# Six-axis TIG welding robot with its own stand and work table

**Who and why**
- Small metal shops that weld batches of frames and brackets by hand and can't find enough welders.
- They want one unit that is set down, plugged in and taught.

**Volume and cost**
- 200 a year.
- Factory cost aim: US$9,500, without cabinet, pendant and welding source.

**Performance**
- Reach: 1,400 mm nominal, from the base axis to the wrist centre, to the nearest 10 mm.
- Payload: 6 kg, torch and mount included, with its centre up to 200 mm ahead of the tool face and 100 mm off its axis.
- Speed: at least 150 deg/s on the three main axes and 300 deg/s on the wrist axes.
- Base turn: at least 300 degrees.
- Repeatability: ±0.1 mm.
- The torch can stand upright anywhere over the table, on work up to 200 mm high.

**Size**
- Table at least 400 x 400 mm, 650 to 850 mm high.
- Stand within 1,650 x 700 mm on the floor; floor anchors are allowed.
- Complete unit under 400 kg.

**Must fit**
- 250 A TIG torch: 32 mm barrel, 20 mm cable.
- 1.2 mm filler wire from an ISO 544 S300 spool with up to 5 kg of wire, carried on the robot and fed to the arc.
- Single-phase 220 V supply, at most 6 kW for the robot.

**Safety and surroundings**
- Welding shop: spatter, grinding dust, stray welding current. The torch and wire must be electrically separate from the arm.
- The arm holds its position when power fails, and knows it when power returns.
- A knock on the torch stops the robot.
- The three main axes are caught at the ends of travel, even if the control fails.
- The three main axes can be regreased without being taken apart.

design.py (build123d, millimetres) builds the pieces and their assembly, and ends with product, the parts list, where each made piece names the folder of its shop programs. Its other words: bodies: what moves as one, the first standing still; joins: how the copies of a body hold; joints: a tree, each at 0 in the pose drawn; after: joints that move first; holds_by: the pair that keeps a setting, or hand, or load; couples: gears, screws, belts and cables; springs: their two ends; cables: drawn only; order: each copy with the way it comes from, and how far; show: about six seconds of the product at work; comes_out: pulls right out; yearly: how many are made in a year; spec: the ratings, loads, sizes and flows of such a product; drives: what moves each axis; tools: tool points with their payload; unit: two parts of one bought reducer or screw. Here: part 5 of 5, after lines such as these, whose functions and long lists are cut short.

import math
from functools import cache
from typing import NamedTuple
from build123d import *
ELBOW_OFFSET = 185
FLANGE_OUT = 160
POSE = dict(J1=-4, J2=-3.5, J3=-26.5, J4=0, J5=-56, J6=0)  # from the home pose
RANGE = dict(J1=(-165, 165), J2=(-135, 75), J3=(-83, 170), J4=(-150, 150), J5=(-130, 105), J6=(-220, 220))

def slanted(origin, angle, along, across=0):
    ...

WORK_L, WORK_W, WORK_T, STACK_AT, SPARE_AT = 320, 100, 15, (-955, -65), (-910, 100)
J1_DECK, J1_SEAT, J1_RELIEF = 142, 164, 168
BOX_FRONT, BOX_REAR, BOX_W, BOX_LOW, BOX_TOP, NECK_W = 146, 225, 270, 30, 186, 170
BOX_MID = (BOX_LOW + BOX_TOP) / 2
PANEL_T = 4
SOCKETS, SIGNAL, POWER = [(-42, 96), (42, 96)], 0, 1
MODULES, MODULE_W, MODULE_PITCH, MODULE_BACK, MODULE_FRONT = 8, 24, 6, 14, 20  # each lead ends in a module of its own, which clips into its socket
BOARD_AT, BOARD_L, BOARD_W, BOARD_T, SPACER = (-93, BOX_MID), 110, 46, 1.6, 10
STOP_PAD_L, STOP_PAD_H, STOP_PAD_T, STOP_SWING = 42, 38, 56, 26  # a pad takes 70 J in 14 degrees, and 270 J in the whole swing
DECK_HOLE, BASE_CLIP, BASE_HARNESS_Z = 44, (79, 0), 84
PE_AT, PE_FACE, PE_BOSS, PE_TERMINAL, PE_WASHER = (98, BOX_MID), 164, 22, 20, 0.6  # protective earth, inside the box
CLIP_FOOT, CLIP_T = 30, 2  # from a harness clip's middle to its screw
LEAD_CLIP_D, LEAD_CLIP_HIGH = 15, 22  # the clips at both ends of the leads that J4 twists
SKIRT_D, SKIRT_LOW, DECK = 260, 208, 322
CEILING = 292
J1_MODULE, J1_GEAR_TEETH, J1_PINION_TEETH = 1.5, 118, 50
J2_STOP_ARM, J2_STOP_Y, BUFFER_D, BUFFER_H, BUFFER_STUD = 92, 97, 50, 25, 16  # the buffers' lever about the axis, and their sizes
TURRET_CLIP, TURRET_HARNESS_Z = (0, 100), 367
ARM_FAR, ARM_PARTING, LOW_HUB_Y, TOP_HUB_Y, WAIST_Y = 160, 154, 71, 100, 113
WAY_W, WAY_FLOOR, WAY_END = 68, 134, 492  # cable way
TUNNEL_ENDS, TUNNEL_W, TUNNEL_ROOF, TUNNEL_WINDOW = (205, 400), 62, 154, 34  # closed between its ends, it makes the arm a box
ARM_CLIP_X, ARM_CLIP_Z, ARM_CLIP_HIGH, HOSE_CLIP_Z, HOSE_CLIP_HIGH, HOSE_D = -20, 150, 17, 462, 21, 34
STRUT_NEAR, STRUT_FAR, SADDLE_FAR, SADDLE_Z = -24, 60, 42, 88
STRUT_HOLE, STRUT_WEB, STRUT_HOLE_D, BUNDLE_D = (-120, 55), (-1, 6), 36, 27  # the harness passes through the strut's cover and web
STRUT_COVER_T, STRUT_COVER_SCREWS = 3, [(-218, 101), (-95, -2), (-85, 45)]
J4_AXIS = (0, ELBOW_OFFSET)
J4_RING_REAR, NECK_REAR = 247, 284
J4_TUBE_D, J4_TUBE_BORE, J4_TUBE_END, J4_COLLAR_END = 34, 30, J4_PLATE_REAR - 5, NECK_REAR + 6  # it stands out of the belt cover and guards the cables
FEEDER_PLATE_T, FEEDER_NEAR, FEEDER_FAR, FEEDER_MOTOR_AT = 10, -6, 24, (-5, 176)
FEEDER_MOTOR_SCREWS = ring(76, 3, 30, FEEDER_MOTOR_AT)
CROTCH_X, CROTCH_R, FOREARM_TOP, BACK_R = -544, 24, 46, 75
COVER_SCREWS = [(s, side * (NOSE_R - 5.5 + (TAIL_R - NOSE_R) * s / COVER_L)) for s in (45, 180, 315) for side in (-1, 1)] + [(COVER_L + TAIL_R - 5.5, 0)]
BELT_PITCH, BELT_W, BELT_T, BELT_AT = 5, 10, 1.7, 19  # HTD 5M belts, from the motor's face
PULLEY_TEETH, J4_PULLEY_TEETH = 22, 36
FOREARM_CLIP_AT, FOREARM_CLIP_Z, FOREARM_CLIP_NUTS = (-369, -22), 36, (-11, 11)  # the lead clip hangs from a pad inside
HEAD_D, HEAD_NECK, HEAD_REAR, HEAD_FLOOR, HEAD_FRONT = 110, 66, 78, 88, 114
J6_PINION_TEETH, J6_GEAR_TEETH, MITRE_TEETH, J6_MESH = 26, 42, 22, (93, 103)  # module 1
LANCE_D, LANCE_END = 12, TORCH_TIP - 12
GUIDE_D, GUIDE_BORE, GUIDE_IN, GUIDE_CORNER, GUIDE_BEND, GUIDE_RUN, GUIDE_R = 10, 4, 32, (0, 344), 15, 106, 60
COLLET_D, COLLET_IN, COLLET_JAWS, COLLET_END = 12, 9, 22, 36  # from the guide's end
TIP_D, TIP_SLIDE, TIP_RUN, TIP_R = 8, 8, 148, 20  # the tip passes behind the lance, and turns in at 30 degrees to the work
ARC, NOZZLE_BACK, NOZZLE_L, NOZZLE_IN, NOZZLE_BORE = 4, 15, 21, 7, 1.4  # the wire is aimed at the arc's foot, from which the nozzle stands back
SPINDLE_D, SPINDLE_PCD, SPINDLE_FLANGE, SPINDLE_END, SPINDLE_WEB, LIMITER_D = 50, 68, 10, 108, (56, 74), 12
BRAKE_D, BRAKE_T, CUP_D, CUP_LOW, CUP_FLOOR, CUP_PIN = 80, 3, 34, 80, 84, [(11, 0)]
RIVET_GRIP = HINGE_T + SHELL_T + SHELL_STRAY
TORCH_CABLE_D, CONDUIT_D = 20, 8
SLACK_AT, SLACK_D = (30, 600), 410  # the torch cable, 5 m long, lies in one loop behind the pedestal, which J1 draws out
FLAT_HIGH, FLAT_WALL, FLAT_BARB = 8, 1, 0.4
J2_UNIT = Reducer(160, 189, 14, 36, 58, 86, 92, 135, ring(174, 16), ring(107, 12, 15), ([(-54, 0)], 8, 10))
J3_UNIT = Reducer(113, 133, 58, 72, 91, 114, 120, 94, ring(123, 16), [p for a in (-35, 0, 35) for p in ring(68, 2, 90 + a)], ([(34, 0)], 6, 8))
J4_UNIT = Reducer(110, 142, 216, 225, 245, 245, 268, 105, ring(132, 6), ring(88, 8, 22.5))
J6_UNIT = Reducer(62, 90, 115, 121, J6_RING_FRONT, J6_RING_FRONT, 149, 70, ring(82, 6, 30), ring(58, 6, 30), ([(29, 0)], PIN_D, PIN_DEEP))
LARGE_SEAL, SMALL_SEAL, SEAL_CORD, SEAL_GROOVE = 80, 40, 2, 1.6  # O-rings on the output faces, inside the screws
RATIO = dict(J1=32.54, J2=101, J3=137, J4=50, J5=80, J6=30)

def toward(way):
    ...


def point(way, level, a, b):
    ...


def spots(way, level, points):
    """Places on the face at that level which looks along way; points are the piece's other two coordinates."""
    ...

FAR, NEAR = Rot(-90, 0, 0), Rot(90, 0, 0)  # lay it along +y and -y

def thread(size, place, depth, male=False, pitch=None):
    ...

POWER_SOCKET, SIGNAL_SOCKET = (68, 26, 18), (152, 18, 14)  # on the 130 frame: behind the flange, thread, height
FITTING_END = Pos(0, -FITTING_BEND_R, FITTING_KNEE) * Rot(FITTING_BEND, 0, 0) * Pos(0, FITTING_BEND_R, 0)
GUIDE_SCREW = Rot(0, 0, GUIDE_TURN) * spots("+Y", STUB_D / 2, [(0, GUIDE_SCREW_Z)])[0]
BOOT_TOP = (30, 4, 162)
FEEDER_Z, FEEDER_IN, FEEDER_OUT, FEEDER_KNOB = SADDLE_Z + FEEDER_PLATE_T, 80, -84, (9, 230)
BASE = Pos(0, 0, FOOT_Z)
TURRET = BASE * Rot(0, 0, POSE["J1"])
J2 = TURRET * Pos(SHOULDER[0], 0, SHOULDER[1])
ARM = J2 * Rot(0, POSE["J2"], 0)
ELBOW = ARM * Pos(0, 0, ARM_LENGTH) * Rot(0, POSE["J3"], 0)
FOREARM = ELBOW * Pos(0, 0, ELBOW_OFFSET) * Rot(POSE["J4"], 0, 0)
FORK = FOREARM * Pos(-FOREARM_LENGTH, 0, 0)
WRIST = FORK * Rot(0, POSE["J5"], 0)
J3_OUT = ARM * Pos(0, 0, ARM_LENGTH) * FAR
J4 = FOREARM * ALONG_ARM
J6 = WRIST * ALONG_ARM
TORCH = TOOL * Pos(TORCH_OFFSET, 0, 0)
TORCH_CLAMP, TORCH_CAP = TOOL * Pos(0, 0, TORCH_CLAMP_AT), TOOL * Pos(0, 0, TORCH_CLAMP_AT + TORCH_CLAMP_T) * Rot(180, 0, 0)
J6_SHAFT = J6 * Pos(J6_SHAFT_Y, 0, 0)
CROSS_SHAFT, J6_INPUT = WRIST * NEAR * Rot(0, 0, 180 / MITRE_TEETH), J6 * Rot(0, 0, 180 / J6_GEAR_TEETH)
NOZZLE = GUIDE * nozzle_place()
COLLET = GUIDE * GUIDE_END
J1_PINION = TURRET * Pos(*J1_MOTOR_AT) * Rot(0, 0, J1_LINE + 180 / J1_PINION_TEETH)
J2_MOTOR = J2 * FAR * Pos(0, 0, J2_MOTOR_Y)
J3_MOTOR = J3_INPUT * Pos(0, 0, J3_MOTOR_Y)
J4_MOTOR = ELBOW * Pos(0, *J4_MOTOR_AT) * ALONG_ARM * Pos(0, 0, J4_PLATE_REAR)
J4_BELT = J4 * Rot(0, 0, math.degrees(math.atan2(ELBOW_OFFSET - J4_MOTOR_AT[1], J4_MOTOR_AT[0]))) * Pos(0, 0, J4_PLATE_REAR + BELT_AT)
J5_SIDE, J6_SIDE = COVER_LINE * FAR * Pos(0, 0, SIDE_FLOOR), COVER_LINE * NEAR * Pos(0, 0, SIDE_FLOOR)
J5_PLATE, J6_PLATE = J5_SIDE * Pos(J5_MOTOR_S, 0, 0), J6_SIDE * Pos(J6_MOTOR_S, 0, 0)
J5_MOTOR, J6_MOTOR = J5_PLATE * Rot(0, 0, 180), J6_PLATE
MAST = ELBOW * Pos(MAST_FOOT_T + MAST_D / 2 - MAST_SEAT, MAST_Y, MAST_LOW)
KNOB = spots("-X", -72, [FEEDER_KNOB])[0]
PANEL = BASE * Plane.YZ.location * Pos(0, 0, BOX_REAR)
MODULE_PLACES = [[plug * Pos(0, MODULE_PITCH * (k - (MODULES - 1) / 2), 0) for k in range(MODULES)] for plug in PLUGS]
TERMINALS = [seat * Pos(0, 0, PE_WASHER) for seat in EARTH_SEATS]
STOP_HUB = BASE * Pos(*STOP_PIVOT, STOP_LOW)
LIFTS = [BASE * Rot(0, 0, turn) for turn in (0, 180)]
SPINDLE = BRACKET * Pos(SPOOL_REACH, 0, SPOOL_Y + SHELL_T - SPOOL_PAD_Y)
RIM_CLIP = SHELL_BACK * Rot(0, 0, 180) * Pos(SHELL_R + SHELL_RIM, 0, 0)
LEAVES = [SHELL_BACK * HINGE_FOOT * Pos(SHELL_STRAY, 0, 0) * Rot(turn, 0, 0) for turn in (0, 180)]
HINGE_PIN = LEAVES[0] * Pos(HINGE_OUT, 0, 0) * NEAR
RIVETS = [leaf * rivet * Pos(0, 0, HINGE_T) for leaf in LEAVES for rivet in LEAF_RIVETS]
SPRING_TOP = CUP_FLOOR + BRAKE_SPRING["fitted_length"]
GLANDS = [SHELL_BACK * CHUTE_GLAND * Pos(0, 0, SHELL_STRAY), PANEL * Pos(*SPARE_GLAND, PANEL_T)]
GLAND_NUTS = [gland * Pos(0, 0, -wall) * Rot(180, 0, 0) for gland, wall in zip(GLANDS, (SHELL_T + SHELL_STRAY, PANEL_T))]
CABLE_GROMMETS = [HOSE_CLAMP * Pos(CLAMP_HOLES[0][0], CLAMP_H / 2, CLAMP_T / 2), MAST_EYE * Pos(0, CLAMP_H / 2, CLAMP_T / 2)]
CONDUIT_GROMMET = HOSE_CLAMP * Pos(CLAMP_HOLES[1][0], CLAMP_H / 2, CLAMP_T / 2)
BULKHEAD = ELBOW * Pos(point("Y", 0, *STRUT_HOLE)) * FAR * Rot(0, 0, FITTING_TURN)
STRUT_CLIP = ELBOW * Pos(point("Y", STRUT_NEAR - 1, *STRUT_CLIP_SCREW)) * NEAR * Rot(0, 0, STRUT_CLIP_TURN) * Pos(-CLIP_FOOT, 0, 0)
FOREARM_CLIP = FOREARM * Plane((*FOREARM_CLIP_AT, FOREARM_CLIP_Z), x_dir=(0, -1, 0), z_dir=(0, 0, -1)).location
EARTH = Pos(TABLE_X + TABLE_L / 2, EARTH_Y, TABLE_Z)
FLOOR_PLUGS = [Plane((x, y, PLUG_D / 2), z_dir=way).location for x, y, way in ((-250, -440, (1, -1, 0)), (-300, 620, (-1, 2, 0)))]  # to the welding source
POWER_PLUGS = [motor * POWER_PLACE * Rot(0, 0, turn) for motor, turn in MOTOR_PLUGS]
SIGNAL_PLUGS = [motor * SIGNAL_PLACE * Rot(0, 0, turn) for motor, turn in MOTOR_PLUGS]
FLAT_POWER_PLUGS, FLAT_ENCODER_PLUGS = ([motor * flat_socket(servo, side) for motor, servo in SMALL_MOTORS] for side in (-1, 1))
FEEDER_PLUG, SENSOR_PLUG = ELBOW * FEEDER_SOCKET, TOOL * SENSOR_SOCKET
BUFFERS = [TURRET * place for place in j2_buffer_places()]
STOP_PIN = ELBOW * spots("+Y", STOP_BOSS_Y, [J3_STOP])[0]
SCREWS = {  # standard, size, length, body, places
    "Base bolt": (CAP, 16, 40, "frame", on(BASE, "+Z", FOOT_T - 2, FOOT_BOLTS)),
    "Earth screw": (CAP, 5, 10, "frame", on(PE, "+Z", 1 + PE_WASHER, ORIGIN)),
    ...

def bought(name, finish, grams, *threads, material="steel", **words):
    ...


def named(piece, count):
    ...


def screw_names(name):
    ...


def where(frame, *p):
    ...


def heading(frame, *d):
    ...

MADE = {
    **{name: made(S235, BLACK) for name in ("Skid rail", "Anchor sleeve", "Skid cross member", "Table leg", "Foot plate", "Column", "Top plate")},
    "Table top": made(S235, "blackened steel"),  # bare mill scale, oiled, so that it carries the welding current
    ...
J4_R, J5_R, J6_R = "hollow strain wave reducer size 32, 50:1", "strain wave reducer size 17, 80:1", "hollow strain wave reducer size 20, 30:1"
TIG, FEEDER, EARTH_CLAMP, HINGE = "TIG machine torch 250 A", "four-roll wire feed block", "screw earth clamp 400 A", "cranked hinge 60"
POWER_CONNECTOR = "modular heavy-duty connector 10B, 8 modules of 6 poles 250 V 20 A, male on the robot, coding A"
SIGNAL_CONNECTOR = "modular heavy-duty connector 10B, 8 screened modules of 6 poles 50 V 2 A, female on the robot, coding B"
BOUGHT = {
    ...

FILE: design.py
    "J6 wave generator": bought(J6_R, "steel", 180),
    "Motor pulley": bought(f"timing pulley HTD 5M, {PULLEY_TEETH} teeth, flanged, bore 14 with keyway", "aluminium", 40, thread(4, spots("+X", 14, [(0, 11.5)])[0], 5), material="aluminium"),
    **{f"{j} belt": bought(f"timing belt HTD {length}-5M-{BELT_W}", "black rubber", length // 25, material="rubber CR") for j, length in (("J4", 305), ("J5", 630), ("J6", 775))},
    "Mitre gear": bought("hardened mitre gear, module 1, 22 teeth, bore 10 with keyway", "blackened steel", 25, thread(4, spots("+Y", 9, [(0, 18)])[0], 4)),
    **{f"Centre bearing {part}": bought("ball bearing 6812, 60 x 78 x 10", "steel", 52) for part in ("inner", "outer")},
    **{f"Fork bearing {part}": bought("ball bearing 6811-2RS, 55 x 72 x 9", "steel", 42) for part in ("inner", "outer")},
    **{f"Cross bearing {part}": bought("ball bearing 6900-2RS C3, 10 x 22 x 6", "steel", 5) for part in ("inner", "outer")},
    **{f"Pinion bearing {part}": bought("ball bearing 6000 C3, 10 x 26 x 8", "steel", 9) for part in ("inner", "outer")},
    "J1 lip seal": bought("lip seal 45 x 62 x 7", "black rubber", 16, material="rubber NBR"),
    "J6 lip seal": bought("lip seal 30 x 37 x 4", "black rubber", 3, material="rubber NBR"),
    "Cross lip seal": bought("lip seal 14 x 20 x 3", "black rubber", 1, material="rubber NBR"),
    "Wrist sealing cap": bought("bore sealing cap 37 x 4", "black rubber", 6, material="rubber NBR"),
    **{f"{j} O-ring": {"bought": f"ORING {bore}x{SEAL_CORD}"} for j, bore in (("J1", LARGE_SEAL), ("J2", LARGE_SEAL), ("J3", SMALL_SEAL))},
    "Gland": {"bought": "GLAND M16", "finish": "brass"},
    "Gland nut": {"bought": "ISO4035 M16x1.5"},
    "Cable grommet": bought("slit grommet 24 x 20 x 12", "black rubber", 4, material="rubber EPDM"),
    "Conduit grommet": bought("slit grommet 12 x 8 x 12", "black rubber", 2, material="rubber EPDM"),
    "Hose fitting": bought("angled hose fitting M36 x 1.5 for corrugated hose 34", "black plastic", 25, thread(STRUT_HOLE_D, Pos(0, 0, STRUT_FAR + STRUT_COVER_T), 12, male=True, pitch=1.5), material="PA6"),
    "Hose fitting nut": bought("ring nut M36 x 1.5", "black plastic", 4, thread(STRUT_HOLE_D, Pos(0, 0, 6), 6, pitch=1.5), material="PA6"),
    "Strut bush": bought("slit cable bush 36 x 27", "black rubber", 7, material="rubber EPDM"),
    "Stop pad": bought(f"polyurethane buffer pad {STOP_PAD_L} x {STOP_PAD_H} x {STOP_PAD_T}, 95 Shore A", "black rubber", 95, material="TPU"),
    "Stop buffer": bought(f"polyurethane stop buffer {BUFFER_D} x {BUFFER_H}, 95 Shore A, with steel stud M10", "black rubber", 100, thread(10, Pos(), BUFFER_STUD, male=True), material="TPU"),
    "Stop bush": bought("polyurethane buffer bush 26 x 38 x 26", "black rubber", 19, material="TPU"),
    "Deck bush": bought("cable bush 44 x 39", "black rubber", 7, material="rubber EPDM"),
    "Turret bush": bought("cable bush 48 x 39", "black rubber", 5, material="rubber EPDM"),
    "Feeder bush": bought("insulating shoulder bush for M6", "white plastic", 1, material="PA6"),
    "Earth terminal": bought("ring terminal M5 for 2.5 mm2", "tin", 2, material="copper"),
    "Toothed lock washer": bought("toothed lock washer DIN 6798 A for M5", "zinc steel", 0.3),  # drawn flat
    "Pulley washer": bought("large washer 4.3 x 15 x 1", "zinc steel", 1.3),
    "Wrist key": bought("parallel key DIN 6885 A 3 x 3 x 12", "steel", 0.8),
    "Shim pack": bought("shim rings 10 x 14, 1 thick in all", "steel", 0.6),
    "Base harness clip": bought("cushioned cable clamp 44, stand-off", "zinc steel", 55),
    "Turret harness clip": bought("cushioned cable clamp 27, stand-off", "zinc steel", 40),
    "Arm harness clip": bought("cushioned cable clamp 27", "zinc steel", 30),
    "Hose clip": bought("cushioned cable clamp 34", "zinc steel", 35),
    "Strut lead clip": bought("cushioned cable clamp 15, stand-off", "zinc steel", 18),
    "Forearm lead clip": bought("cushioned cable clamp 15 x 36, stand-off, foot with two M4", "zinc steel", 45, *(thread(4, Pos(CLIP_FOOT, y, CLIP_T + 4), CLIP_T + 4) for y in FOREARM_CLIP_NUTS)),
    "Foot dowel": {"bought": "ISO2338 10x20"},
    "Large dowel": bought("diamond locating pin DIN 6321 C 8 x 10, shank 6 x 9", "steel", 4.4),
    "Small dowel": {"bought": "ISO2338 6x16"},
    "Wrist dowel": {"bought": "ISO2338 4x8"},
    "Brake pin": {"bought": "ISO2338 4x20"},
    **{f"{side} socket": bought(name, "#55575c paint", 190, material="aluminium") for side, name in (("Base", POWER_CONNECTOR), ("Signal", SIGNAL_CONNECTOR))},
    **{f"{side} plug": bought(name, "#6b6e76 paint", 260, material="aluminium") for side, name in (("Base", POWER_CONNECTOR), ("Signal", SIGNAL_CONNECTOR))},
    **{f"{side} module": bought(name, "grey plastic", 9, material="PA6") for side, name in (("Base", POWER_CONNECTOR), ("Signal", SIGNAL_CONNECTOR))},
    "Board spacer": {"bought": f"STANDOFF M3x{SPACER}"},
    "Spindle spacer": bought("spacer ring 8.4 x 12 x 2", "zinc steel", 1),
    "Spool cover clip": bought("spring rim clip for 3 to 5 mm", "black plastic", 8, material="PA6"),
    **{f"Hinge {half} leaf": bought(HINGE, "blackened steel", 55) for half in ("back", "lid")},
    "Hinge rivet": {"bought": f"RIVET 4x{RIVET_GRIP:g}"},
    "Spool brake": bought("felt washer 34.5 x 80 x 3", "grey felt", 4, material="felt"),
    "Spring washer": {"bought": "ISO7089 M8"},
    "J4 plate washer": {"bought": "ISO7089 M5", "finish": "blackened steel"},
    "Wrist plate washer": {"bought": "ISO7089 M4", "finish": "blackened steel"},
    "Brake nut": {"bought": "ISO7040 M8"},
    "Wire spool": bought("spool S300 with 5 kg of filler wire", "copper", 5700, prop=True),

    "Work bar": bought(f"flat bar {WORK_W} x {WORK_T}, the workpiece", "#57524f paint", 3750, prop=True),
    "Welding plug": bought("welding cable plug 35-50, 400 A", "black rubber", 150, material="brass"),
    "Feeder body": bought(FEEDER, "#8d99a3 paint", 1100, thread(8, KNOB, 16), *(thread(5, p, 12) for p in spots("+Y", FEEDER_FAR, FEEDER_MOTOR_SCREWS)), material="aluminium"),
    "Feeder motor": bought("geared DC wire feed motor 24 V 60 W", "#1b1c20 paint", 1000),
    "Feeder knob": bought("pressure knob M8", "black plastic", 50, thread(8, Pos(), 14, male=True), material="PA6"),
    "Collision sensor": bought("hollow torch collision sensor, 24 V contact", "#202126 paint", 850, thread(4, GUIDE_SCREW, 8), material="aluminium"),
    "Wire nozzle": bought("copper wire tip M8 x 28 for 1.2 wire, with coned entry", "copper", 9, thread(TIP_D, Pos(), NOZZLE_IN), material="copper"),
    "Guide collet": bought("collet clamp for tube 8, with socket M10 x 1", "brass", 26, thread(GUIDE_D, Pos(), COLLET_IN, pitch=1), thread(COLLET_D, Pos(0, 0, COLLET_END - 5), 11, male=True, pitch=1), material="brass"),
    "Collet nut": bought("collet nut M12 x 1", "brass", 7, thread(COLLET_D, Pos(0, 0, COLLET_END - 5), 7, pitch=1), material="brass"),
    "Torch body": bought(TIG, "#dcdcd6 plastic", 330, material="phenolic laminate"),
    "Torch boot": bought(TIG, "black rubber", 90, material="rubber EPDM"),
    "Gas cup": bought(TIG, "#d493a8 plastic", 30, material="ceramic"),
    "Torch lance": bought(TIG, "#9a9690 paint", 50, material="ceramic"),
    "Earth clamp": bought(EARTH_CLAMP, "#4a3a32 paint", 520, thread(10, Pos(-22, 0, -50), 22), material="brass"),
    "Earth clamp screw": bought(EARTH_CLAMP, "blackened steel", 80, thread(10, Pos(0, 0, -12), 95, male=True)),
    **{name: {"bought": f"{standard} M{size}x{length}", "finish": "blackened steel"} for name, (standard, size, length, _, _) in SCREWS.items()},
    "Guide set screw": bought("dog point set screw, M4 x 8", "blackened steel", 0.6, thread(4, Pos(), 6, male=True)),
}

BODIES = {
    "frame": [],
    "J1 stop": ["Stop block-1"],
    "turret": ["Turret-1", "J1 reducer case-1", "Centre bearing outer-1", "J1 lip seal-1", "Turret bush-1", "J1 stator-1", "J2 stator-1", *named("Power plug", 2), *named("Encoder plug", 2), "J2 reducer case-1", *named("Stop buffer", 2),
               "Spool bracket-1", "Spool cover back-1", "Hinge back leaf-1", "Hinge rivet-1", "Hinge rivet-2", "Gland-1", "Gland nut-1", "Turret harness clip-1", "Spindle-1", *named("Spindle spacer", 4),
               "Spool brake-1", "Spool washer-1", "Brake pin-1", "Brake spring-1", "Spring washer-1", "Brake nut-1"],
    "spool": ["Wire spool-1"],
    "spool lid": ["Spool cover lid-1", "Hinge lid leaf-1", "Hinge rivet-3", "Hinge rivet-4"],
    "lid clip": ["Spool cover clip-1"],
    "lower arm": ["Lower arm-1", "J2 reducer output-1", "J2 O-ring-1", "J3 reducer output-1", "J3 O-ring-1", "Way cover-1", *named("Hose clamp", 2), "Cable grommet-1", "Conduit grommet-1", "Large dowel-2", "Small dowel-1",
                  "Arm harness clip-1", "Hose clip-1", "Earth terminal-2", "Toothed lock washer-2"],
    "elbow": ["Elbow housing-1", "J3 reducer case-1", "J3 stator-1", "Stop sleeve-1", "Stop bush-1", "J4 motor plate-1", *named("J4 plate washer", 4), "J4 belt cover-1", "J4 stator-1", "J4 belt-1", "J4 reducer case-1", "Mast foot-1", "Mast-1", "Mast eye-1", "Mast eye cap-1", "Cable grommet-2",
              "Strut cover-1", "Hose fitting-1", "Hose fitting nut-1", "Strut bush-1", "Strut lead clip-1", *named("Flat power plug", 2), *named("Flat encoder plug", 2), "Two-pole plug-1",
              "Earth terminal-3", "Toothed lock washer-3", "Feeder plate-1", "Feeder body-1", *named("Feeder bush", 4), "Feeder motor-1", "Feeder knob-1"],
    "forearm": ["Forearm-1", "J4 reducer output-1", "J4 ring-1", "Small dowel-2", "J4 cable tube-1", *named("Side cover", 2), *named("Wrist motor plate", 2), *named("Wrist plate washer", 6), *named("Wrist stator", 2), "J5 belt-1", "J6 belt-1", "J5 reducer case-1", "Fork bearing outer-1",
                "Forearm lead clip-1", *named("Flat power plug", 4)[2:], *named("Flat encoder plug", 4)[2:]],
    "wrist": ["Wrist housing-1", "J5 reducer output-1", "Wrist dowel-1", "Wrist sealing cap-1", "Trunnion-1", "Fork bearing inner-1", *named("Cross bearing outer", 2), "Cross lip seal-1", *named("Pinion bearing outer", 2), "Outer spacer-1", "J6 lip seal-1", "J6 ring-1", "J6 reducer case-1"],
    "flange": ["Tool flange-1", "J6 cable tube-1", "J6 reducer output-1", *named("Wrist dowel", 6)[1:], "Insulator-1", "Sensor adapter-1", "Collision sensor-1", "Two-pole plug-2",
               "Wire guide-1", "Guide collet-1", "Collet nut-1", "Guide tip-1", "Wire nozzle-1", "Torch clamp-1", "Torch clamp cap-1", "Torch body-1", "Torch boot-1", "Gas cup-1", "Torch lance-1"],
    "J1 centre gear": ["Centre gear-1", "J1 reducer input-1", "Centre bearing inner-1"],
    "J1 rotor": ["J1 rotor-1", "J1 pinion-1"],
    "J2 rotor": ["J2 rotor-1", "J2 input gear-1"],
    "J3 rotor": ["J3 rotor-1", "J3 input gear-1"],
    "J4 wave generator": ["J4 wave generator-1", "J4 pulley-1"],
    "J4 rotor": ["J4 rotor-1", "Motor pulley-1"],
    "J5 wave generator": ["J5 wave generator-1", "Wrist pulley-1", "Pulley washer-1"],
    "J5 rotor": ["Wrist rotor-1", "Motor pulley-2"],
    "J6 wave generator": ["J6 wave generator-1", "J6 gear-1"],
    "J6 pinion shaft": ["J6 pinion shaft-1", "Bearing spacer-1", "Mitre gear-2", "Wrist key-1", "Shim pack-1", *named("Pinion bearing inner", 2)],
    "J6 cross shaft": ["Cross shaft-1", "Cross spacer-1", "Mitre gear-1", "Wrist pulley-2", "Pulley washer-2", "Wrist key-2", "Wrist key-3", "Shim pack-2", "Shim pack-3", *named("Cross bearing inner", 2)],
    "J6 rotor": ["Wrist rotor-2", "Motor pulley-3"],
}
for name, row in SCREWS.items():
    BODIES[row[3]] += screw_names(name)


def hinge(name, carrier, body, frame, level=0):
    """About the frame's z. An axis' range counts from the pose as drawn."""
    limits = {"range": [end - POSE[name] for end in RANGE[name]]} if name in RANGE else {}
    return {"name": name, "type": "hinge", "on": carrier, "moves": body, "at": where(frame, 0, 0, level), "axis": heading(frame, 0, 0, 1), **limits}


def spin(body, carrier, frame, level=0):
    return hinge(body, carrier, body, frame, level)


def put(names, frame, way, travel, **words):
    return {"put": names if isinstance(names, list) else [names], "from": heading(frame, *toward(way)), "travel": travel, **words}


def driven(name, extra=15, which=slice(None)):
    """Screws go in along their own axis."""
    return put(screw_names(name)[which], SCREWS[name][4][which][0], "+Z", SCREWS[name][2] + extra)


def tucked(name, k, out, frame, way, travel):
    """A screw that comes in from the side before it goes along its axis."""
    return {"put": [f"{name}-{k + 1}"], "path": [[out * v for v in heading(SCREWS[name][4][k], 0, 0, 1)], [travel * v for v in heading(frame, *toward(way))]]}


def group(name, first, *steps):
    return {"group": name, "steps": [{"put": first if isinstance(first, list) else [first]}, *steps]}


def plugged(k):
    return put([f"Flat {kind} plug-{k}" for kind in ("power", "encoder")], FLAT_POWER_PLUGS[k - 1], "+Z", FLAT_HIGH)


def wrist_motor(joint, k, motor):
    return group(f"{joint} motor", [f"Wrist stator-{k}", f"Wrist rotor-{k}"], put(f"Wrist motor plate-{k}", motor, "+Z", 40), driven(f"{joint} motor screw", 90), put(f"Motor pulley-{k + 1}", motor, "+Z", 30), driven(f"{joint} motor set screw"), plugged(k + 2))


def lifting_bracket(k):
    lift, gussets = LIFTS[k - 1], [f"Lifting gusset-{2 * k - 1}", f"Lifting gusset-{2 * k}"]
    return [group(f"lifting bracket {k}", f"Lifting back-{k}", put(f"Lifting shelf-{k}", lift, "+Y", 20), put(gussets, lift, "+Z", 60)), put(f"@lifting bracket {k}", lift, "+Y", 40), driven("Lifting bracket screw", 130, slice(4 * k - 4, 4 * k))]


def earthed(k, screw, travel):
    return [put(f"Toothed lock washer-{k + 1}", TERMINALS[k], "+Z", travel), put(f"Earth terminal-{k + 1}", TERMINALS[k], "+Z", travel), driven(screw, travel)]


def glanded(k):
    return [put(f"Gland-{k + 1}", GLANDS[k], "+Z", 15), put(f"Gland nut-{k + 1}", GLAND_NUTS[k], "+Z", 15)]


def bearing(name, k=1):
    return [f"{name} bearing {part}-{k}" for part in ("inner", "outer")]


WORLD = Pos()
ORDER = [
    {"put": named("Anchor sleeve", 4)},
    put(named("Skid rail", 2), WORLD, "+Z", 70),
    put(named("Skid cross member", 3), WORLD, "+Z", 70),
    put(named("Table leg", 4), WORLD, "+Z", 30),
    put("Table top-1", WORLD, "+Z", 30),
    group("pedestal", "Foot plate-1", put("Column-1", WORLD, "+Z", 30), put("Top plate-1", WORLD, "+Z", 30)),
    put("@pedestal", WORLD, "+Z", 30),
    put(named("Foot dowel", 2), WORLD, "+Z", 20),
    group("J1 reducer", ["J1 reducer case-1", "J1 reducer carrier-1", "J1 reducer input-1"], put("Centre gear-1", BASE, "+Z", 20), driven("Centre gear screw", 30), put(bearing("Centre"), BASE, "+Z", 20), put("J1 O-ring-1", BASE, "-Z", 20)),
    group("turret", "Turret-1", put("Turret bush-1", BASE, "-Z", 140), put("J1 lip seal-1", BASE, "-Z", 125), put("@J1 reducer", BASE, "-Z", 120), driven("J1 case screw")),
    group("base", "Base-1", put("J1 cable tube-1", BASE, "+Z", 50), put("Large dowel-1", BASE, "+Z", 45), put(named("Stop pad", 2), BASE, "+Z", 45), put("Stop block-1", BASE, "+Z", 45),
          put("Stop sleeve-2", BASE, "+Z", 75), driven("Stop block screw"), driven("J1 outlet plug"), put("@turret", BASE, "+Z", 170), driven("J1 carrier screw", 150),
          put("Deck bush-1", BASE, "-Z", 160), put("Base harness clip-1", BASE, "-Z", 150), driven("Base clip screw", 150),
          *earthed(0, "Earth screw", 80)),
    put("@base", BASE, "+Z", 30),
    *(tucked("Base bolt", k, 55, BASE, "-Y" if k < 2 else "+Y", 150) for k in range(4)),
    group("J1 motor", ["J1 stator-1", "J1 rotor-1"], put("J1 pinion-1", BASE, "-Z", 45), driven("J1 pinion set screw", 30)),
    put("@J1 motor", BASE, "+Z", 300),
    driven("J1 motor screw", 170),
    driven("Grease plug", 30),
    put("Turret harness clip-1", TURRET, "+Z", 20),
    driven("Turret clip screw", 70),
    *(put(f"Stop buffer-{k + 1}", place, "+Z", BUFFER_STUD + 4) for k, place in enumerate(BUFFERS)),
    put(["J2 reducer case-1", "J2 reducer output-1", "J2 input gear-1"], TURRET, "+Y", 85),
    driven("J2 case screw"),
    put(["J2 stator-1", "J2 rotor-1"], TURRET, "-Y", 70),
    driven("J2 motor screw", 170),
    driven("J2 input screw"),
    driven("J2 grease plug", 190),
    put("J2 O-ring-1", TURRET, "+Y", 20),
    group("lower arm", "Lower arm-1", put(["Large dowel-2", "Small dowel-1"], ARM, "-Y", 60), driven("J2 outlet plug"), driven("J3 outlet plug")),
    put("@lower arm", TURRET, "+Y", 80),
    driven("J2 output screw", 45),
    group("J3 stop", "Stop sleeve-1", put("Stop bush-1", STOP_PIN, "-Z", 60)),
    group("strut cover", "Strut cover-1", put("Hose fitting-1", ELBOW, "+Y", 20), put("Hose fitting nut-1", ELBOW, "-Y", 20)),
    group("elbow", "Elbow housing-1", put(["J3 reducer case-1", "J3 reducer output-1", "J3 input gear-1"], ELBOW, "+Y", 125), driven("J3 case screw"), put(["J3 stator-1", "J3 rotor-1"], ELBOW, "-Y", 50),
          driven("J3 motor screw", 160), driven("J3 input screw", 70), driven("J3 grease plug", 170), put("J3 O-ring-1", ELBOW, "+Y", 20), put("@J3 stop", ELBOW, "+Y", 30), driven("J3 stop screw"),
          put("@strut cover", ELBOW, "+Y", 50), driven("Strut cover screw", 45), put("Strut bush-1", ELBOW, "-Y", 40),
          put("Strut lead clip-1", ELBOW, "-Y", 20), driven("Strut clip screw", 35), *earthed(2, "Elbow earth screw", 20)),
    put("@elbow", ARM, "-Y", 50),
    driven("J3 output screw", 25),
    group("J6 pinion", "J6 pinion shaft-1", put(bearing("Pinion", 2), J6, "-Z", 90), put(["Bearing spacer-1", "Outer spacer-1"], J6, "-Z", 80), put(bearing("Pinion", 1), J6, "-Z", 30),
          put("Shim pack-1", J6, "-Z", 25), put("Wrist key-1", J6_SHAFT, "+X", 8), put("Mitre gear-2", J6, "-Z", 25), driven("Pinion mitre set screw")),
    group("cross shaft", "Cross shaft-1", put("Wrist key-2", CROSS_SHAFT, "+X", 8), put("Mitre gear-1", WRIST, "-Y", 70), driven("Cross mitre set screw"), put("Shim pack-2", WRIST, "-Y", 55),
          put(bearing("Cross", 1), WRIST, "-Y", 50), put("Cross spacer-1", WRIST, "-Y", 45)),
    group("trunnion", "Trunnion-1", put(bearing("Fork"), WRIST, "+Y", 30), put("Cross lip seal-1", WRIST, "-Y", 20), put("@cross shaft", WRIST, "+Y", 60), put(bearing("Cross", 2), WRIST, "-Y", 35),
          put("Shim pack-3", WRIST, "-Y", 30), put("Wrist key-3", CROSS_SHAFT, "+X", 8), put("Wrist pulley-2", WRIST, "-Y", 30), put("Pulley washer-2", WRIST, "-Y", 10), driven("J6 pulley screw")),
    group("J6 reducer", ["J6 reducer case-1", "J6 reducer output-1", "J6 wave generator-1"], put("J6 gear-1", J6, "-Z", 40), driven("J6 gear set screw", 35)),
    wrist_motor("J5", 1, J5_MOTOR),
    wrist_motor("J6", 2, J6_MOTOR),
    group("J4 reducer", ["J4 reducer case-1", "J4 reducer output-1", "J4 wave generator-1"], put("J4 pulley-1", J4, "-Z", 30), driven("J4 pulley set screw", 60), put("J4 ring-1", J4, "+Z", 30), driven("J4 output screw"),
          put("J4 cable tube-1", J4, "+Z", 145), put("Small dowel-2", J4, "+Z", 20), put("Forearm-1", J4, "+Z", 20), driven("Forearm screw", 40)),
    put("@J4 reducer", J4, "+Z", 90),
    driven("J4 case screw", 45),
    {"put": ["Forearm lead clip-1"], "path": [[62 * v for v in heading(FOREARM, 0, 0, -1)], [100 * v for v in heading(FOREARM, 0, -1, 0)]]},  # through the J6 motor's window
    driven("Forearm clip screw"),
    group("J4 motor", ["J4 stator-1", "J4 rotor-1"], put("Motor pulley-1", J4, "+Z", 30), driven("J4 motor set screw", 40), put("J4 motor plate-1", J4, "+Z", 40), driven("J4 motor screw", 150),
          {"put": ["J4 belt-1"], "path": [[25 * v for v in heading(J4_BELT, 1, 0, 0)], [25 * v for v in heading(J4_BELT, 0, 0, 1)]]}),  # hooked over the motor's pulley, it slides onto the other
    put("@J4 motor", J4, "-Z", 40),
    put(named("J4 plate washer", 4), ELBOW, "+X", 10),
    driven("J4 plate screw"),
    put("J4 belt cover-1", J4, "-Z", 20),
    driven("J4 cover screw"),
    group("wrist", "Wrist housing-1", put("Wrist dowel-1", WRIST, "+Y", 15), driven("Wrist grease plug")),
    put("@wrist", FOREARM, "-X", 110),
    put(["J5 reducer case-1", "J5 reducer output-1", "J5 wave generator-1"], FOREARM, "+Y", 55),
    driven("J5 case screw", 20),
    driven("J5 output screw", 130),  # straight through the trunnion's seat
    put("Wrist sealing cap-1", WRIST, "-Y", 90),
    put("@J6 pinion", J6, "+Z", 115),
    driven("Spacer set screw"),
    put("@trunnion", WRIST, "-Y", 60),
    driven("Trunnion screw", 20),
    put(["J6 lip seal-1", "J6 ring-1"], J6, "+Z", 40),
    put("@J6 reducer", J6, "+Z", 60),
    driven("J6 case screw"),
    group("tool flange", "Tool flange-1", put("J6 cable tube-1", J6, "+Z", 90), put("Wrist dowel-2", J6, "-Z", 25), put("Wrist dowel-3", J6, "+Z", 10)),
    put("@tool flange", J6, "+Z", 80),
    driven("J6 output screw"),
    put("Wrist pulley-1", FOREARM, "+Y", 30),
    put("Pulley washer-1", FOREARM, "+Y", 10),
    driven("J5 pulley screw"),
    put("@J5 motor", FOREARM, "+Y", 160),
    put("@J6 motor", FOREARM, "-Y", 160),
    {"put": ["J5 belt-1", "J6 belt-1"], "in_place": "wound"},  # they are endless, and are laid over their pulleys while the motor plates are loose
    put(named("Wrist plate washer", 3), J5_PLATE, "+Z", 25),
    driven("J5 plate screw", 25),
    put(named("Wrist plate washer", 6)[3:], J6_PLATE, "+Z", 25),
    driven("J6 plate screw", 25),
    put("Side cover-1", FOREARM, "+Y", 25),
    driven("Side cover screw", which=slice(len(COVER_SCREWS))),
    put("Side cover-2", FOREARM, "-Y", 25),
    driven("Side cover screw", which=slice(len(COVER_SCREWS), None)),
    *(step for k in (0, 1) for step in (put(f"Power plug-{k + 1}", POWER_PLUGS[k], "+Z", 12), put(f"Encoder plug-{k + 1}", SIGNAL_PLUGS[k], "+Z", 12))),
    plugged(1),
    plugged(2),
    put("Way cover-1", ARM, "+Y", 20),
    driven("Way cover screw"),
    put("Hose clamp-1", ARM, "+Y", 20),
    put(["Cable grommet-1", "Conduit grommet-1"], ARM, "+Y", 25),
    put("Hose clamp-2", ARM, "+Y", 25),
    driven("Hose clamp screw"),
    put(["Arm harness clip-1", "Hose clip-1"], ARM, "+Y", 20),
    driven("Arm clip screw", 40),
    *earthed(1, "Arm earth screw", 20),
    group("connector plate", "Connector plate-1", put(named("Board spacer", 4), PANEL, "+Z", 15), put("Battery board-1", PANEL, "-Z", 20), driven("Board screw"),
          *(put([f"{side} socket-1", f"{side} plug-1", *named(f"{side} module", MODULES)], PANEL, "+Z", 25) for side in ("Base", "Signal")), driven("Socket screw", 40), *glanded(1)),
    put("@connector plate", PANEL, "+Z", 40),
    driven("Connector plate screw"),
    *lifting_bracket(1),
    *lifting_bracket(2),
    group("spool holder", "Spindle-1", put("Spool cover back-1", SPINDLE, "-Z", 70), put(named("Spindle spacer", 4), SPINDLE, "-Z", 10), put("Spool bracket-1", SPINDLE, "-Z", 20), driven("Spindle screw"), *glanded(0),
          put("Brake pin-1", SPINDLE, "+Z", 50), driven("Spool screw")),
    put("@spool holder", TURRET, "+Y", 40),
    driven("Spool bracket screw"),
    put("Wire spool-1", SPINDLE, "+Z", 110),
    put("Spool brake-1", SPINDLE, "+Z", 10),
    *(put(f"{name}-1", SPINDLE, "+Z", 45) for name in ("Spool washer", "Brake spring", "Spring washer", "Brake nut")),
    put("Spool cover lid-1", SPINDLE, "+Z", 70),
    put(["Hinge back leaf-1", "Hinge lid leaf-1"], LEAVES[0], "+X", 25),
    *(put(f"Hinge rivet-{k + 1}", rivet, "+Z", 12) for k, rivet in enumerate(RIVETS)),
    put("Spool cover clip-1", RIM_CLIP, "+X", 25),
    put("Feeder plate-1", ELBOW, "+Z", 20),
    put("Feeder body-1", ELBOW, "+Z", 60),
    put(named("Feeder bush", 4), ELBOW, "+Z", 150),
    driven("Feeder screw", 150),
    put("Feeder motor-1", ELBOW, "+Y", 80),
    driven("Feeder motor screw", 70),
    put("Two-pole plug-1", FEEDER_PLUG, "+Z", FLAT_HIGH),
    {"put": ["Feeder knob-1"], "path": [[15 * v for v in heading(ELBOW, -1, 0, 0)], [80 * v for v in heading(ELBOW, 0, 0, 1)]]},
    group("mast", "Mast foot-1", put("Mast-1", MAST, "+X", 25), put("Mast eye-1", MAST, "+Z", 20)),
    put("@mast", ELBOW, "+X", 50),
    driven("Mast screw"),
    put("Cable grommet-2", MAST, "+Z", 25),
    put("Mast eye cap-1", MAST, "+Z", 25),
    driven("Mast eye screw"),
    put("Insulator-1", J6, "+Z", 15),
    driven("Tool screw"),
    group("sensor adapter", "Sensor adapter-1", put("Wrist dowel-4", J6, "-Z", 10), put("Wrist dowel-5", J6, "+Z", 10)),
    put("@sensor adapter", J6, "+Z", 15),
    driven("Adapter screw", 20),
    group("collision sensor", "Collision sensor-1", put("Two-pole plug-2", SENSOR_PLUG, "+Z", FLAT_HIGH)),
    put("@collision sensor", J6, "+Z", 30),
    *(driven("Sensor set screw", which=slice(k, k + 1)) for k in (0, 1)),
    group("wire guide", "Wire guide-1", put("Guide collet-1", COLLET, "+Z", 15), put("Collet nut-1", COLLET, "+Z", 15), put("Guide tip-1", COLLET, "+Z", 35), put("Wire nozzle-1", NOZZLE, "+Z", 15)),
    put("@wire guide", J6, "+Z", 40),
    driven("Guide set screw"),
    group("torch clamp", "Torch clamp-1", put("Wrist dowel-6", TORCH_CLAMP, "-Y", 20)),
    put("@torch clamp", TORCH_CLAMP, "+Y", 25),
    put(["Torch body-1", "Torch boot-1", "Gas cup-1", "Torch lance-1"], TORCH_CAP, "+Y", 25),
    put("Torch clamp cap-1", TORCH_CAP, "+Y", 25),
    driven("Torch clamp screw"),
    put(["Earth clamp-1", "Earth clamp screw-1"], WORLD, "+X", 45),
    *(put(bar, WORLD, "-Y" if k < 3 else "+Y", 260) for k, bar in enumerate(named("Work bar", 4))),
    put(named("Welding plug", 2), WORLD, "+Z", 50),
]

# Rails. The cabinet (left out) holds the six drives, the brake relays and the two-channel stop relay, which cuts the drives.
#   Power plug:  a module for each motor: 220 V three-phase from its drive, peak 20 A (J1, J2: 1.5 mm2), 12 A (J3), 8 A (J4), 5 A (J5, J6: 0.75 mm2), an earth core,
#                and a pair with 24 V from its brake relay, 4 A in all; a lead's cores are drawn as one
#                a module with 24 V, 3 A from the welding source to the wire feed motor;
#                a module for protective earth, with an unbroken 2.5 mm2 lead to each of the earth screws on base, lower arm and elbow.
#   Signal plug: a screened module for each encoder: 5 V, 0.2 A and a serial pair from its drive;
#                a module with 24 V, 20 mA through the collision sensor's contact to the stop relay;
#                a module that shares 3.6 V from the battery board, fused, among the encoder leads, whose battery pairs plug into it
#                The two differ in gender and coding pins. Every lead runs unbroken from its module to its own plug. The harness is made and tested
#                on the bench, and is laid in from the elbow, lead by lead: a module passes the strut, the hose, the tunnel and the J1 tube, a flat plug the J4 tube.
#   Welding:     250 A and argon from the source (left out) through the torch cable, and back through the table and its clamp.
FRAMES = {"frame": BASE, "turret": TURRET, "lower arm": ARM, "elbow": ELBOW, "forearm": FOREARM, "wrist": WRIST}
X, Y, Z = Vector(1, 0, 0), Vector(0, 1, 0), Vector(0, 0, 1)


def via(body, *stations, frame=None):
    """Stations (point, direction) in the body's own frame."""
    return [[body, where(frame or FRAMES[body], *p), heading(frame or FRAMES[body], *way)] for p, way in stations]


def cable(d, finish, *runs):
    return {"d": d, "finish": finish, "through": [station for run in runs for station in run]}


def slack_loop():
    """Clockwise on the floor; it leaves under the length that comes down."""
    return [((*slanted(SLACK_AT, turn, SLACK_D / 2), TORCH_CABLE_D / 2), (*slanted((0, 0), turn - 90, 1), 0)) for turn in (180, 90, 0, -90)]


def from_module(socket, slot, side=0):
    return via("frame", ((side, 0, -MODULE_BACK), -Z), frame=MODULE_PLACES[socket][slot])


def from_base(socket, slot, x, y):
    """From its module in a base socket, up the J1 tube at (x, y)."""
    return from_module(socket, slot, y / 2) + via("frame", ((BASE_CLIP[0] + 18, y, BASE_HARNESS_Z + x), -X), ((x + 58, y, BASE_HARNESS_Z + x), -X), ((x, y, J1_DECK), Z)) + via("turret", ((x, y, DECK + 3), Z))


def into_plug(plug, socket):
    return via("turret", ((socket[1] + 8, 0, socket[1] / 2 + 11), -X), frame=plug)


def into_flat(body, plug):
    return via(body, ((0, 0, FLAT_HIGH), -Z), frame=plug)


ARM_CLIP_Y, HOSE_CLIP_Y, TUNNEL_Y = ARM_FAR + ARM_CLIP_HIGH, ARM_FAR + HOSE_CLIP_HIGH, (WAY_FLOOR + TUNNEL_ROOF) / 2
HOSE_END = ELBOW.inverse() * BULKHEAD * FITTING_END
HOSE = [  # a free loop of 370 from the clip to the fitting, of which J3's range takes up 320 at most
    ("lower arm", (ARM_CLIP_X, HOSE_CLIP_Y, HOSE_CLIP_Z - 10), Z, X), ("lower arm", (ARM_CLIP_X, HOSE_CLIP_Y, HOSE_CLIP_Z + 10), Z, X),
    ("lower arm", (-38, 211, 575), (-0.5, 0.35, 0.8), X), ("elbow", (-61, 219, 85), (-0.7, -0.25, 0.7), (0.7, 0, 0.7)), ("elbow", (-112, 175, 105), (-0.5, -0.85, -0.15), Z),
    ("elbow", HOSE_END.position, -HOSE_END.z_axis.direction, Z),
]
HARNESS = [  # body, point, direction, and the way in which the bundle is widest
    ("turret", (0, 50, TURRET_HARNESS_Z), Y, X), ("turret", (0, 130, TURRET_HARNESS_Z), Y, X), ("turret", (-45, ARM_CLIP_Y, 378), (-1, 0, 0.2), Y), ("lower arm", (-52, ARM_CLIP_Y, 30), (0.2, 0, 1), X),
    *(("lower arm", (ARM_CLIP_X, ARM_CLIP_Y, ARM_CLIP_Z + end), Z, X) for end in (-8, 8)), ("lower arm", (-8, TUNNEL_Y, TUNNEL_ENDS[0] + 3), Z, X), ("lower arm", (-8, TUNNEL_Y, TUNNEL_ENDS[1] - 3), Z, X), *HOSE,
    *(("elbow", point("Y", y, *STRUT_HOLE), -Y, wide) for y, wide in ((STRUT_FAR, Z), (STRUT_WEB[1] + 2, X + Z), (STRUT_WEB[0] - 8, X + Z))),
]
BUNDLE = [(6.2 * (k - (count - 1) / 2), 5.4 * row) for row, count in ((-1, 3), (0, 4), (1, 3)) for k in range(count)] + [(10.5, 4.6), (10.9, -4.2)]


def bundled(k, stations):
    run = []
    for body, p, way, wide in stations:
        plane = Plane(p, x_dir=Vector(wide) - Vector(wide).project_to_line(Vector(way)), z_dir=way)
        run += via(body, (plane.from_local_coords(Vector(BUNDLE[k])), way))
    return run


def harness(k, stations=len(HARNESS)):
    """The k-th lead of the bundle, from the base through the elbow's strut."""
    u, v = BUNDLE[k]
    return from_base(*SLOTS[k], u, 8 + v) + bundled(k, HARNESS[:stations])


def into_terminal(body, terminal):
    return via(body, ((PE_TERMINAL, 0, 2.6), -X), frame=terminal)


def through_clip(body, clip, turn, half):
    x, z = slanted((0, LEAD_CLIP_HIGH), turn, LEAD_CLIP_D / 2 - 3)
    return via(body, *(((x, y, z), Y) for y in (-half, half)), frame=clip)


def through_j4(k):
    """From the strut's clip round into the J4 tube, beside the wire conduit, and on to the forearm's clip; J4 twists the 320 between the two."""
    y, z = slanted((0, 0), 180 + 36 * k, 10.5)
    run = through_clip("elbow", STRUT_CLIP, 90 + 72 * k, 7) + via("elbow", ((-98 + z, y - 16, ELBOW_OFFSET - 36 + z / 2), (-0.4, 0.5, 0.8)), ((-J4_TUBE_END, y, ELBOW_OFFSET + z), -X))
    return run + via("forearm", ((-NECK_REAR - 6, y, z), -X)) + through_clip("forearm", FOREARM_CLIP, 72 * k, 7 + max(FOREARM_CLIP_NUTS))


def slack(side, r):
    """A loop in the forearm, so that a wrist motor is plugged in outside its window."""
    x, y, z = -482, 34, 24
    return via("forearm", ((x, side * (y - r), z), -X), ((x - r, side * y, z), Y * side), ((x, side * (y + r), z), X))


def through_wrist(y):
    """From the fork's crotch to the wrist's head it lies in a free bow of 269, of which the straight wrist takes up 259."""
    return via("forearm", ((CROTCH_X + 20, y, 5), -X), ((-664, y, 25), (-1, 0, -0.15))) + via("wrist", ((-HEAD_REAR, y, 0), -X)) + via("flange", ((3 - FLANGE_OUT, y, 0), -X), frame=WRIST)


def through_grommet(body, frame, way):
    return via(body, *(((0, 0, 14 * way * end), Z * way) for end in (-1, 1)), frame=frame)


RUBBER, GREEN_YELLOW = "black rubber", "#9ab529 plastic"
SLOTS = [(POWER, 1), (SIGNAL, 3), (POWER, 5), (POWER, 0), (SIGNAL, 2), (POWER, 3), (SIGNAL, 5), (SIGNAL, 1), (SIGNAL, 4), (POWER, 6), (POWER, 7), (POWER, 7)]  # the module of each lead of the bundle
WRIST_CONDUIT_Y, SENSOR_LEAD_Y = 2, -6.4  # side by side in the J6 tube
CABLES = [
    cable(9, RUBBER, from_base(POWER, 4, 5.5, -11), via("turret", ((6, -52, 366), -Y), ((10, -150, 380), -Y)), into_plug(POWER_PLUGS[0], POWER_SOCKET)),  # J1
    cable(6, RUBBER, from_base(SIGNAL, 6, 13.5, -4.5), via("turret", ((12, -45, 375), (0, -1, 0.3)), ((14, -130, 440), (0.1, -1, 1))), into_plug(SIGNAL_PLUGS[0], SIGNAL_SOCKET)),
    cable(9, RUBBER, from_base(POWER, 2, -5.5, -11), via("turret", ((-12, -50, 370), (-0.5, -1, 0.2))), into_plug(POWER_PLUGS[1], POWER_SOCKET)),  # J2
    cable(6, RUBBER, from_base(SIGNAL, 0, -13.5, -4.5), via("turret", ((-17, -44, 380), -Y), ((-24, -125, 376), (-0.2, -1, 0))), into_plug(SIGNAL_PLUGS[1], SIGNAL_SOCKET)),
    cable(6, RUBBER, harness(0), via("elbow", ((-112, -120, 24), (0.3, -1, -0.3))), into_flat("elbow", FLAT_POWER_PLUGS[0])),  # J3
    cable(4.5, RUBBER, harness(1), via("elbow", ((-98, -115, 14), (0.3, -1, -0.4))), into_flat("elbow", FLAT_ENCODER_PLUGS[0])),
    cable(6, RUBBER, harness(2), via("elbow", ((-80, -76, 66), (1, -0.5, 0.3))), into_flat("elbow", FLAT_POWER_PLUGS[1])),  # J4
    cable(4.5, RUBBER, harness(6), via("elbow", ((-76, -62, 72), (1, -0.5, 0.3))), into_flat("elbow", FLAT_ENCODER_PLUGS[1])),
    cable(6, RUBBER, harness(3), through_j4(0), slack(-1, 24), into_flat("forearm", FLAT_POWER_PLUGS[2])),  # J5
    cable(4.5, RUBBER, harness(4), through_j4(-1), slack(-1, 18), into_flat("forearm", FLAT_ENCODER_PLUGS[2])),
    cable(6, RUBBER, harness(5), through_j4(-2), slack(1, 24), into_flat("forearm", FLAT_POWER_PLUGS[3])),  # J6
    cable(4.5, RUBBER, harness(7), through_j4(1), slack(1, 18), into_flat("forearm", FLAT_ENCODER_PLUGS[3])),
    cable(3.5, RUBBER, harness(8), through_j4(2), through_wrist(SENSOR_LEAD_Y), into_flat("flange", SENSOR_PLUG * Pos(-1.7, 0, 0))),  # with J5 bent, its bow lets the collision sensor come out to be unplugged
    cable(5, RUBBER, harness(9), via("elbow", ((-119, -32, 88), Z), ((-96, 30, 140), (0.3, 1, 0.5))), into_flat("elbow", FEEDER_PLUG)),  # wire feed motor
    cable(4, RUBBER, from_module(SIGNAL, 7), via("frame", ((BOX_REAR - 44, -84, BOX_MID + 20), (0, -1, 0.7)), ((BOX_REAR + PANEL_T - SPACER - 8, BOARD_AT[0], BOX_MID + 44), X))),  # battery
    cable(3.5, GREEN_YELLOW, from_module(POWER, 7, 10), via("frame", ((PE_FACE + 22, 66, 84), -Z), ((PE_FACE + 12, 82, 66), (-0.5, 1, 0))), into_terminal("frame", TERMINALS[0])),  # protective earth
    cable(3.5, GREEN_YELLOW, harness(10, 6), into_terminal("lower arm", TERMINALS[1])),
    cable(3.5, GREEN_YELLOW, harness(11), via("elbow", ((-90, -34, 56), (1, 0, -0.5))), into_terminal("elbow", TERMINALS[2])),
    cable(HOSE_D, "black plastic", *(via(body, (p, way)) for body, p, way, _ in HOSE)),  # the corrugated hose round the bundle, as a plain cable

    cable(CONDUIT_D, "white plastic", via("turret", ((0, 0, 25), Z), frame=GLANDS[0]),  # filler wire, from the spool to the feeder, with a free loop over J2 and one over J3
          via("turret", ((38, 297, 763), (-0.3, 0.75, 0.6)), ((-43, 408, 774), (-0.7, 0.5, -0.5)), ((-126, 390, 672), (-0.3, -0.7, -0.6))), via("lower arm", ((-1, 239, 193), (0.3, -0.8, 0.5))), through_grommet("lower arm", CONDUIT_GROMMET, 1),
          via("lower arm", ((85, 225, 550), (0.4, 0.1, 1))), via("elbow", ((225, 115, 135), (0, -0.85, 0.5)), ((FEEDER_IN, *J4_AXIS), -X))),
    cable(12, "#d9532c plastic", via("elbow", ((FEEDER_OUT, *J4_AXIS), -X), ((-J4_TUBE_END, *J4_AXIS), -X)), via("forearm", ((-NECK_REAR - 6, 0, 0), -X), ((-400, WRIST_CONDUIT_Y, 5), -X)),
          through_wrist(WRIST_CONDUIT_Y), via("flange", ((0, 0, 250), Z), frame=J6)),  # and on to the collision sensor, whose cone leads the wire into the guide
    cable(TORCH_CABLE_D, "#262a36 rubber", via("flange", (BOOT_TOP, (0.2, 0, -1)), frame=TORCH), via("forearm", ((-832, -30, 102), (0.38, 0, 1)), ((-604, -10, 328), (1, 0.1, 0.5))),
          through_grommet("elbow", CABLE_GROMMETS[1], 1), via("elbow", ((10, 215, 440), (0.15, 0.55, -0.8))), via("lower arm", ((10, 305, 640), (0.05, -0.2, -1))),
          through_grommet("lower arm", CABLE_GROMMETS[0], -1), via("turret", ((-195, 365, 560), (-0.1, 0.2, -1))),
          via("frame", ((-190, 380, 250), -Z), *slack_loop(), frame=Pos()), via("frame", ((0, 0, 0), Z), frame=FLOOR_PLUGS[1])),  # torch cable
    cable(14, RUBBER, via("frame", ((6, -9, 22), -Y), ((22, -85, -45), (0.15, -0.15, -1)), frame=EARTH), via("frame", ((-615, -155, 260), (0.25, -0.05, -1)), ((-390, -290, 92), (1, -0.7, -0.15)), frame=Pos()),
          via("frame", ((0, 0, 0), Z), frame=FLOOR_PLUGS[0])),  # the welding current's return
]

SHOW = [
    {"move": {"J2": 14, "J3": 16, "J5": 20}, "seconds": 0.6},
    {"move": {"J1": 70, "J4": 50, "J5": 55, "J6": 115}, "seconds": 1.1},
    {"move": {"J1": 4.7, "J2": -12, "J3": 28, "J4": -25, "J5": 5, "J6": -115}, "seconds": 1.2},
    {"move": {"J1": 4.7, "J2": -17.9, "J3": 20.1, "J4": 0.4, "J5": -2.2, "J6": 4.9}, "seconds": 0.8},
    {"move": {"J1": 4.8, "J2": -9.6, "J3": 9.8, "J5": -0.3}, "seconds": 0.6, "steady": True},
    {"move": {"J1": 4.9, "J2": -1.3, "J3": 0.5, "J5": 0.8}, "seconds": 0.6, "steady": True},
    {"move": {"J1": 5, "J2": 7.3, "J3": -8.1}, "seconds": 0.6, "steady": True},
    {"move": {"J1": 0, "J2": 0, "J3": 0, "J4": 0, "J5": 0, "J6": 0}, "seconds": 0.5},
]

product = {
    "name": "Six-axis arc welding robot with TIG torch, pedestal and work table",
    "yearly": 200,
    "pieces": {**{name: {"folder": name.lower().replace(" ", "_"), **words} for name, words in MADE.items()}, **BOUGHT},
    "bodies": BODIES,
    "joins": [
        *([rail, member, "weld"] for rail in named("Skid rail", 2) for member in named("Skid cross member", 3)),  # all welds are MAG fillets
        *([sleeve, f"Skid rail-{k // 2 + 1}", "weld"] for k, sleeve in enumerate(named("Anchor sleeve", 4))),
        *([leg, other, "weld"] for k, leg in enumerate(named("Table leg", 4)) for other in (f"Skid rail-{k // 2 + 1}", "Table top-1")),
        *(["Foot plate-1", rail, "weld"] for rail in named("Skid rail", 2)),
        ["Column-1", "Foot plate-1", "weld"],
        ["Column-1", "Top plate-1", "weld"],
        *(["Mast-1", other, "weld"] for other in ("Mast foot-1", "Mast eye-1")),
        *([pad, "Base-1", "glue"] for pad in named("Stop pad", 2)),
        *([f"Lifting shelf-{k}", f"Lifting back-{k}", "weld"] for k in (1, 2)),
        *([f"Lifting gusset-{k + 1}", f"{other}-{k // 2 + 1}", "weld"] for k in range(4) for other in ("Lifting back", "Lifting shelf")),
        *([spacer, "Connector plate-1", "press"] for spacer in named("Board spacer", 4)),
        *([dowel, "Top plate-1", "press"] for dowel in named("Foot dowel", 2)),
        *([f"Flat {kind} plug-{k + 1}", motor, "snap"] for kind in ("power", "encoder") for k, motor in enumerate(("J3 stator-1", "J4 stator-1", *named("Wrist stator", 2)))),
        *([plug, unit, "snap"] for plug, unit in zip(named("Two-pole plug", 2), ("Feeder motor-1", "Collision sensor-1"))),
        ["Guide collet-1", "Guide tip-1", "clamp"],
        *([a, b, "press"] for a, b in (
            ("Centre bearing inner-1", "Centre gear-1"), ("J1 lip seal-1", "Turret-1"), ("J1 cable tube-1", "Base-1"), ("Deck bush-1", "Base-1"), ("Turret bush-1", "Turret-1"), ("Strut bush-1", "Elbow housing-1"),
            ("Large dowel-1", "Base-1"), ("Large dowel-2", "Lower arm-1"), ("Small dowel-1", "Lower arm-1"), ("Small dowel-2", "J4 ring-1"), ("J4 cable tube-1", "J4 ring-1"), ("J6 cable tube-1", "Tool flange-1"),
            ("Brake pin-1", "Spindle-1"), ("Fork bearing inner-1", "Trunnion-1"), ("Wrist sealing cap-1", "Wrist housing-1"), ("J6 lip seal-1", "Wrist housing-1"), ("Cross lip seal-1", "Trunnion-1"))),
        *([f"{bearing} {part}-{k}", seat, "press"] for k in (1, 2) for bearing, part, seat in (
            ("Cross bearing", "inner", "Cross shaft-1"), ("Pinion bearing", "inner", "J6 pinion shaft-1"))),
        *([f"Wrist dowel-{k + 1}", f"{seat}-1", "press"] for k, seat in enumerate(("Wrist housing", "Tool flange", "Tool flange", "Sensor adapter", "Sensor adapter", "Torch clamp"))),
        *([half, held, "clamp"] for half in ("Torch clamp-1", "Torch clamp cap-1") for held in ("Collision sensor-1", "Torch body-1")),
        *([half, f"{cable} grommet-1", "clamp"] for half in named("Hose clamp", 2) for cable in ("Cable", "Conduit")),
        *([half, "Cable grommet-2", "clamp"] for half in ("Mast eye-1", "Mast eye cap-1")),
        *([bar, under, "rests"] for bar, under in zip(named("Work bar", 4), ("Table top-1", "Work bar-1", "Work bar-2", "Table top-1"))),
    ],
    "joints": [
        hinge("J1", "frame", "turret", TURRET, SKIRT_LOW),
        hinge("J2", "turret", "lower arm", J2 * FAR, J2_UNIT.top),
        hinge("J3", "lower arm", "elbow", J3_OUT, J3_UNIT.top),
        hinge("J4", "elbow", "forearm", J4, J4_UNIT.top),
        hinge("J5", "forearm", "wrist", FORK * FAR),
        hinge("J6", "wrist", "flange", J6, J6_UNIT.top),
        {**spin("spool", "turret", SPINDLE, SPINDLE_END / 2), "holds_by": ["Spool brake-1", "Wire spool-1"]},  # the feeder draws it round
        {**spin("spool lid", "turret", HINGE_PIN), "range": [0, 100], "after": {"lid clip": 25}, "holds_by": ["Spool cover clip-1", "Spool cover lid-1"]},
        {"name": "lid clip", "type": "slide", "on": "turret", "moves": "lid clip", "at": where(RIM_CLIP, 0, 0, 0), "axis": heading(RIM_CLIP, 1, 0, 0), "range": [0, 25], "comes_out": True},
        {**spin("J1 stop", "frame", STOP_HUB), "range": [-STOP_SWING, STOP_SWING], "holds_by": ["Stop pad-1", "Stop block-1"]},
        spin("J1 centre gear", "turret", TURRET, CEILING),
        spin("J1 rotor", "turret", J1_PINION, DECK),
        spin("J2 rotor", "turret", J2_MOTOR),
        spin("J3 rotor", "elbow", J3_MOTOR),
        spin("J4 wave generator", "elbow", J4, J4_UNIT.top),
        spin("J4 rotor", "elbow", J4_MOTOR),
        spin("J5 wave generator", "forearm", J5_SIDE),
        spin("J5 rotor", "forearm", J5_MOTOR),
        spin("J6 wave generator", "wrist", J6, J6_UNIT.top),
        spin("J6 pinion shaft", "wrist", J6_SHAFT, HEAD_REAR),
        spin("J6 cross shaft", "wrist", J6_SIDE),
        spin("J6 rotor", "forearm", J6_MOTOR),
    ],
    "couples": [
        {"follows": "J1 centre gear", "drive": "J1", "ratio": -RATIO["J1"], "between": ["J1 reducer input-1", "J1 reducer carrier-1"], "unit": True},
        {"follows": "J1 rotor", "drive": "J1 centre gear", "ratio": -J1_GEAR_TEETH / J1_PINION_TEETH, "between": ["J1 pinion-1", "Centre gear-1"]},
        {"follows": "J2 rotor", "drive": "J2", "ratio": RATIO["J2"], "between": ["J2 input gear-1", "J2 reducer output-1"], "unit": True},
        {"follows": "J3 rotor", "drive": "J3", "ratio": -RATIO["J3"], "between": ["J3 input gear-1", "J3 reducer output-1"], "unit": True},
        *({"follows": f"{j} wave generator", "drive": j, "ratio": -RATIO[j], "between": [f"{j} wave generator-1", f"{j} reducer output-1"], "unit": True} for j in ("J4", "J5", "J6")),
        {"follows": "J4 rotor", "drive": "J4 wave generator", "between": ["Motor pulley-1", "J4 pulley-1"], "belt": "J4 belt-1"},
        {"follows": "J5 rotor", "drive": "J5 wave generator", "between": ["Motor pulley-2", "Wrist pulley-1"], "belt": "J5 belt-1"},
        {"follows": "J6 pinion shaft", "drive": "J6 wave generator", "ratio": -J6_GEAR_TEETH / J6_PINION_TEETH, "between": ["J6 pinion shaft-1", "J6 gear-1"]},
        {"follows": "J6 cross shaft", "drive": "J6 pinion shaft", "ratio": -1, "between": ["Mitre gear-1", "Mitre gear-2"]},
        {"follows": "J6 rotor", "drive": "J6 cross shaft", "between": ["Motor pulley-3", "Wrist pulley-2"], "belt": "J6 belt-1"},  # J5 turns this shaft's bearings round it, so the rotor also makes up for J5, turn for turn
    ],
    "drives": [  # the lesser of what motor and gearing give at 75 to 80%, and of what the reducer bears
        {"joint": "J1", "by": ["J1 stator-1", "J1 rotor-1"], "rated": 440, "peak": 1200, "speed": 175, "brake": True},
        {"joint": "J2", "by": ["J2 stator-1", "J2 rotor-1"], "rated": 690, "peak": 1850, "speed": 175, "brake": True},
        {"joint": "J3", "by": ["J3 stator-1", "J3 rotor-1"], "rated": 245, "peak": 612, "speed": 185, "brake": True},
        {"joint": "J4", "by": ["J4 stator-1", "J4 rotor-1"], "rated": 75, "peak": 216, "speed": 330, "brake": True},
        {"joint": "J5", "by": ["Wrist stator-1", "Wrist rotor-1"], "rated": 29, "peak": 56, "speed": 360, "brake": True},
        {"joint": "J6", "by": ["Wrist stator-2", "Wrist rotor-2"], "rated": 15, "peak": 27, "speed": 600, "brake": True, "with": "J5"},
    ],
    "springs": [{"copy": "Brake spring-1", "from": ["turret", where(SPINDLE, 0, 0, CUP_FLOOR)], "to": ["turret", where(SPINDLE, 0, 0, SPRING_TOP)]}],
    "tools": [{"on": "Tool flange-1", "at": where(J6, 0, 0, FLANGE_OUT), "payload_kg": 6}],
    "cables": CABLES,
    "order": ORDER,
    "show": SHOW,
    "spec": {
        "grams": 335000,
        "volts": 220,
        "mates": [["Tool flange-1", "PCD 76"]],
        "flows": [{"of": "argon", "bar": 0.2, "in": where(TORCH, BOOT_TOP[0] - 1, BOOT_TOP[1], BOOT_TOP[2] + 5), "out": where(TORCH, 0, 2.8, LANCE_END - 4), "bore": 3}],
    },
}
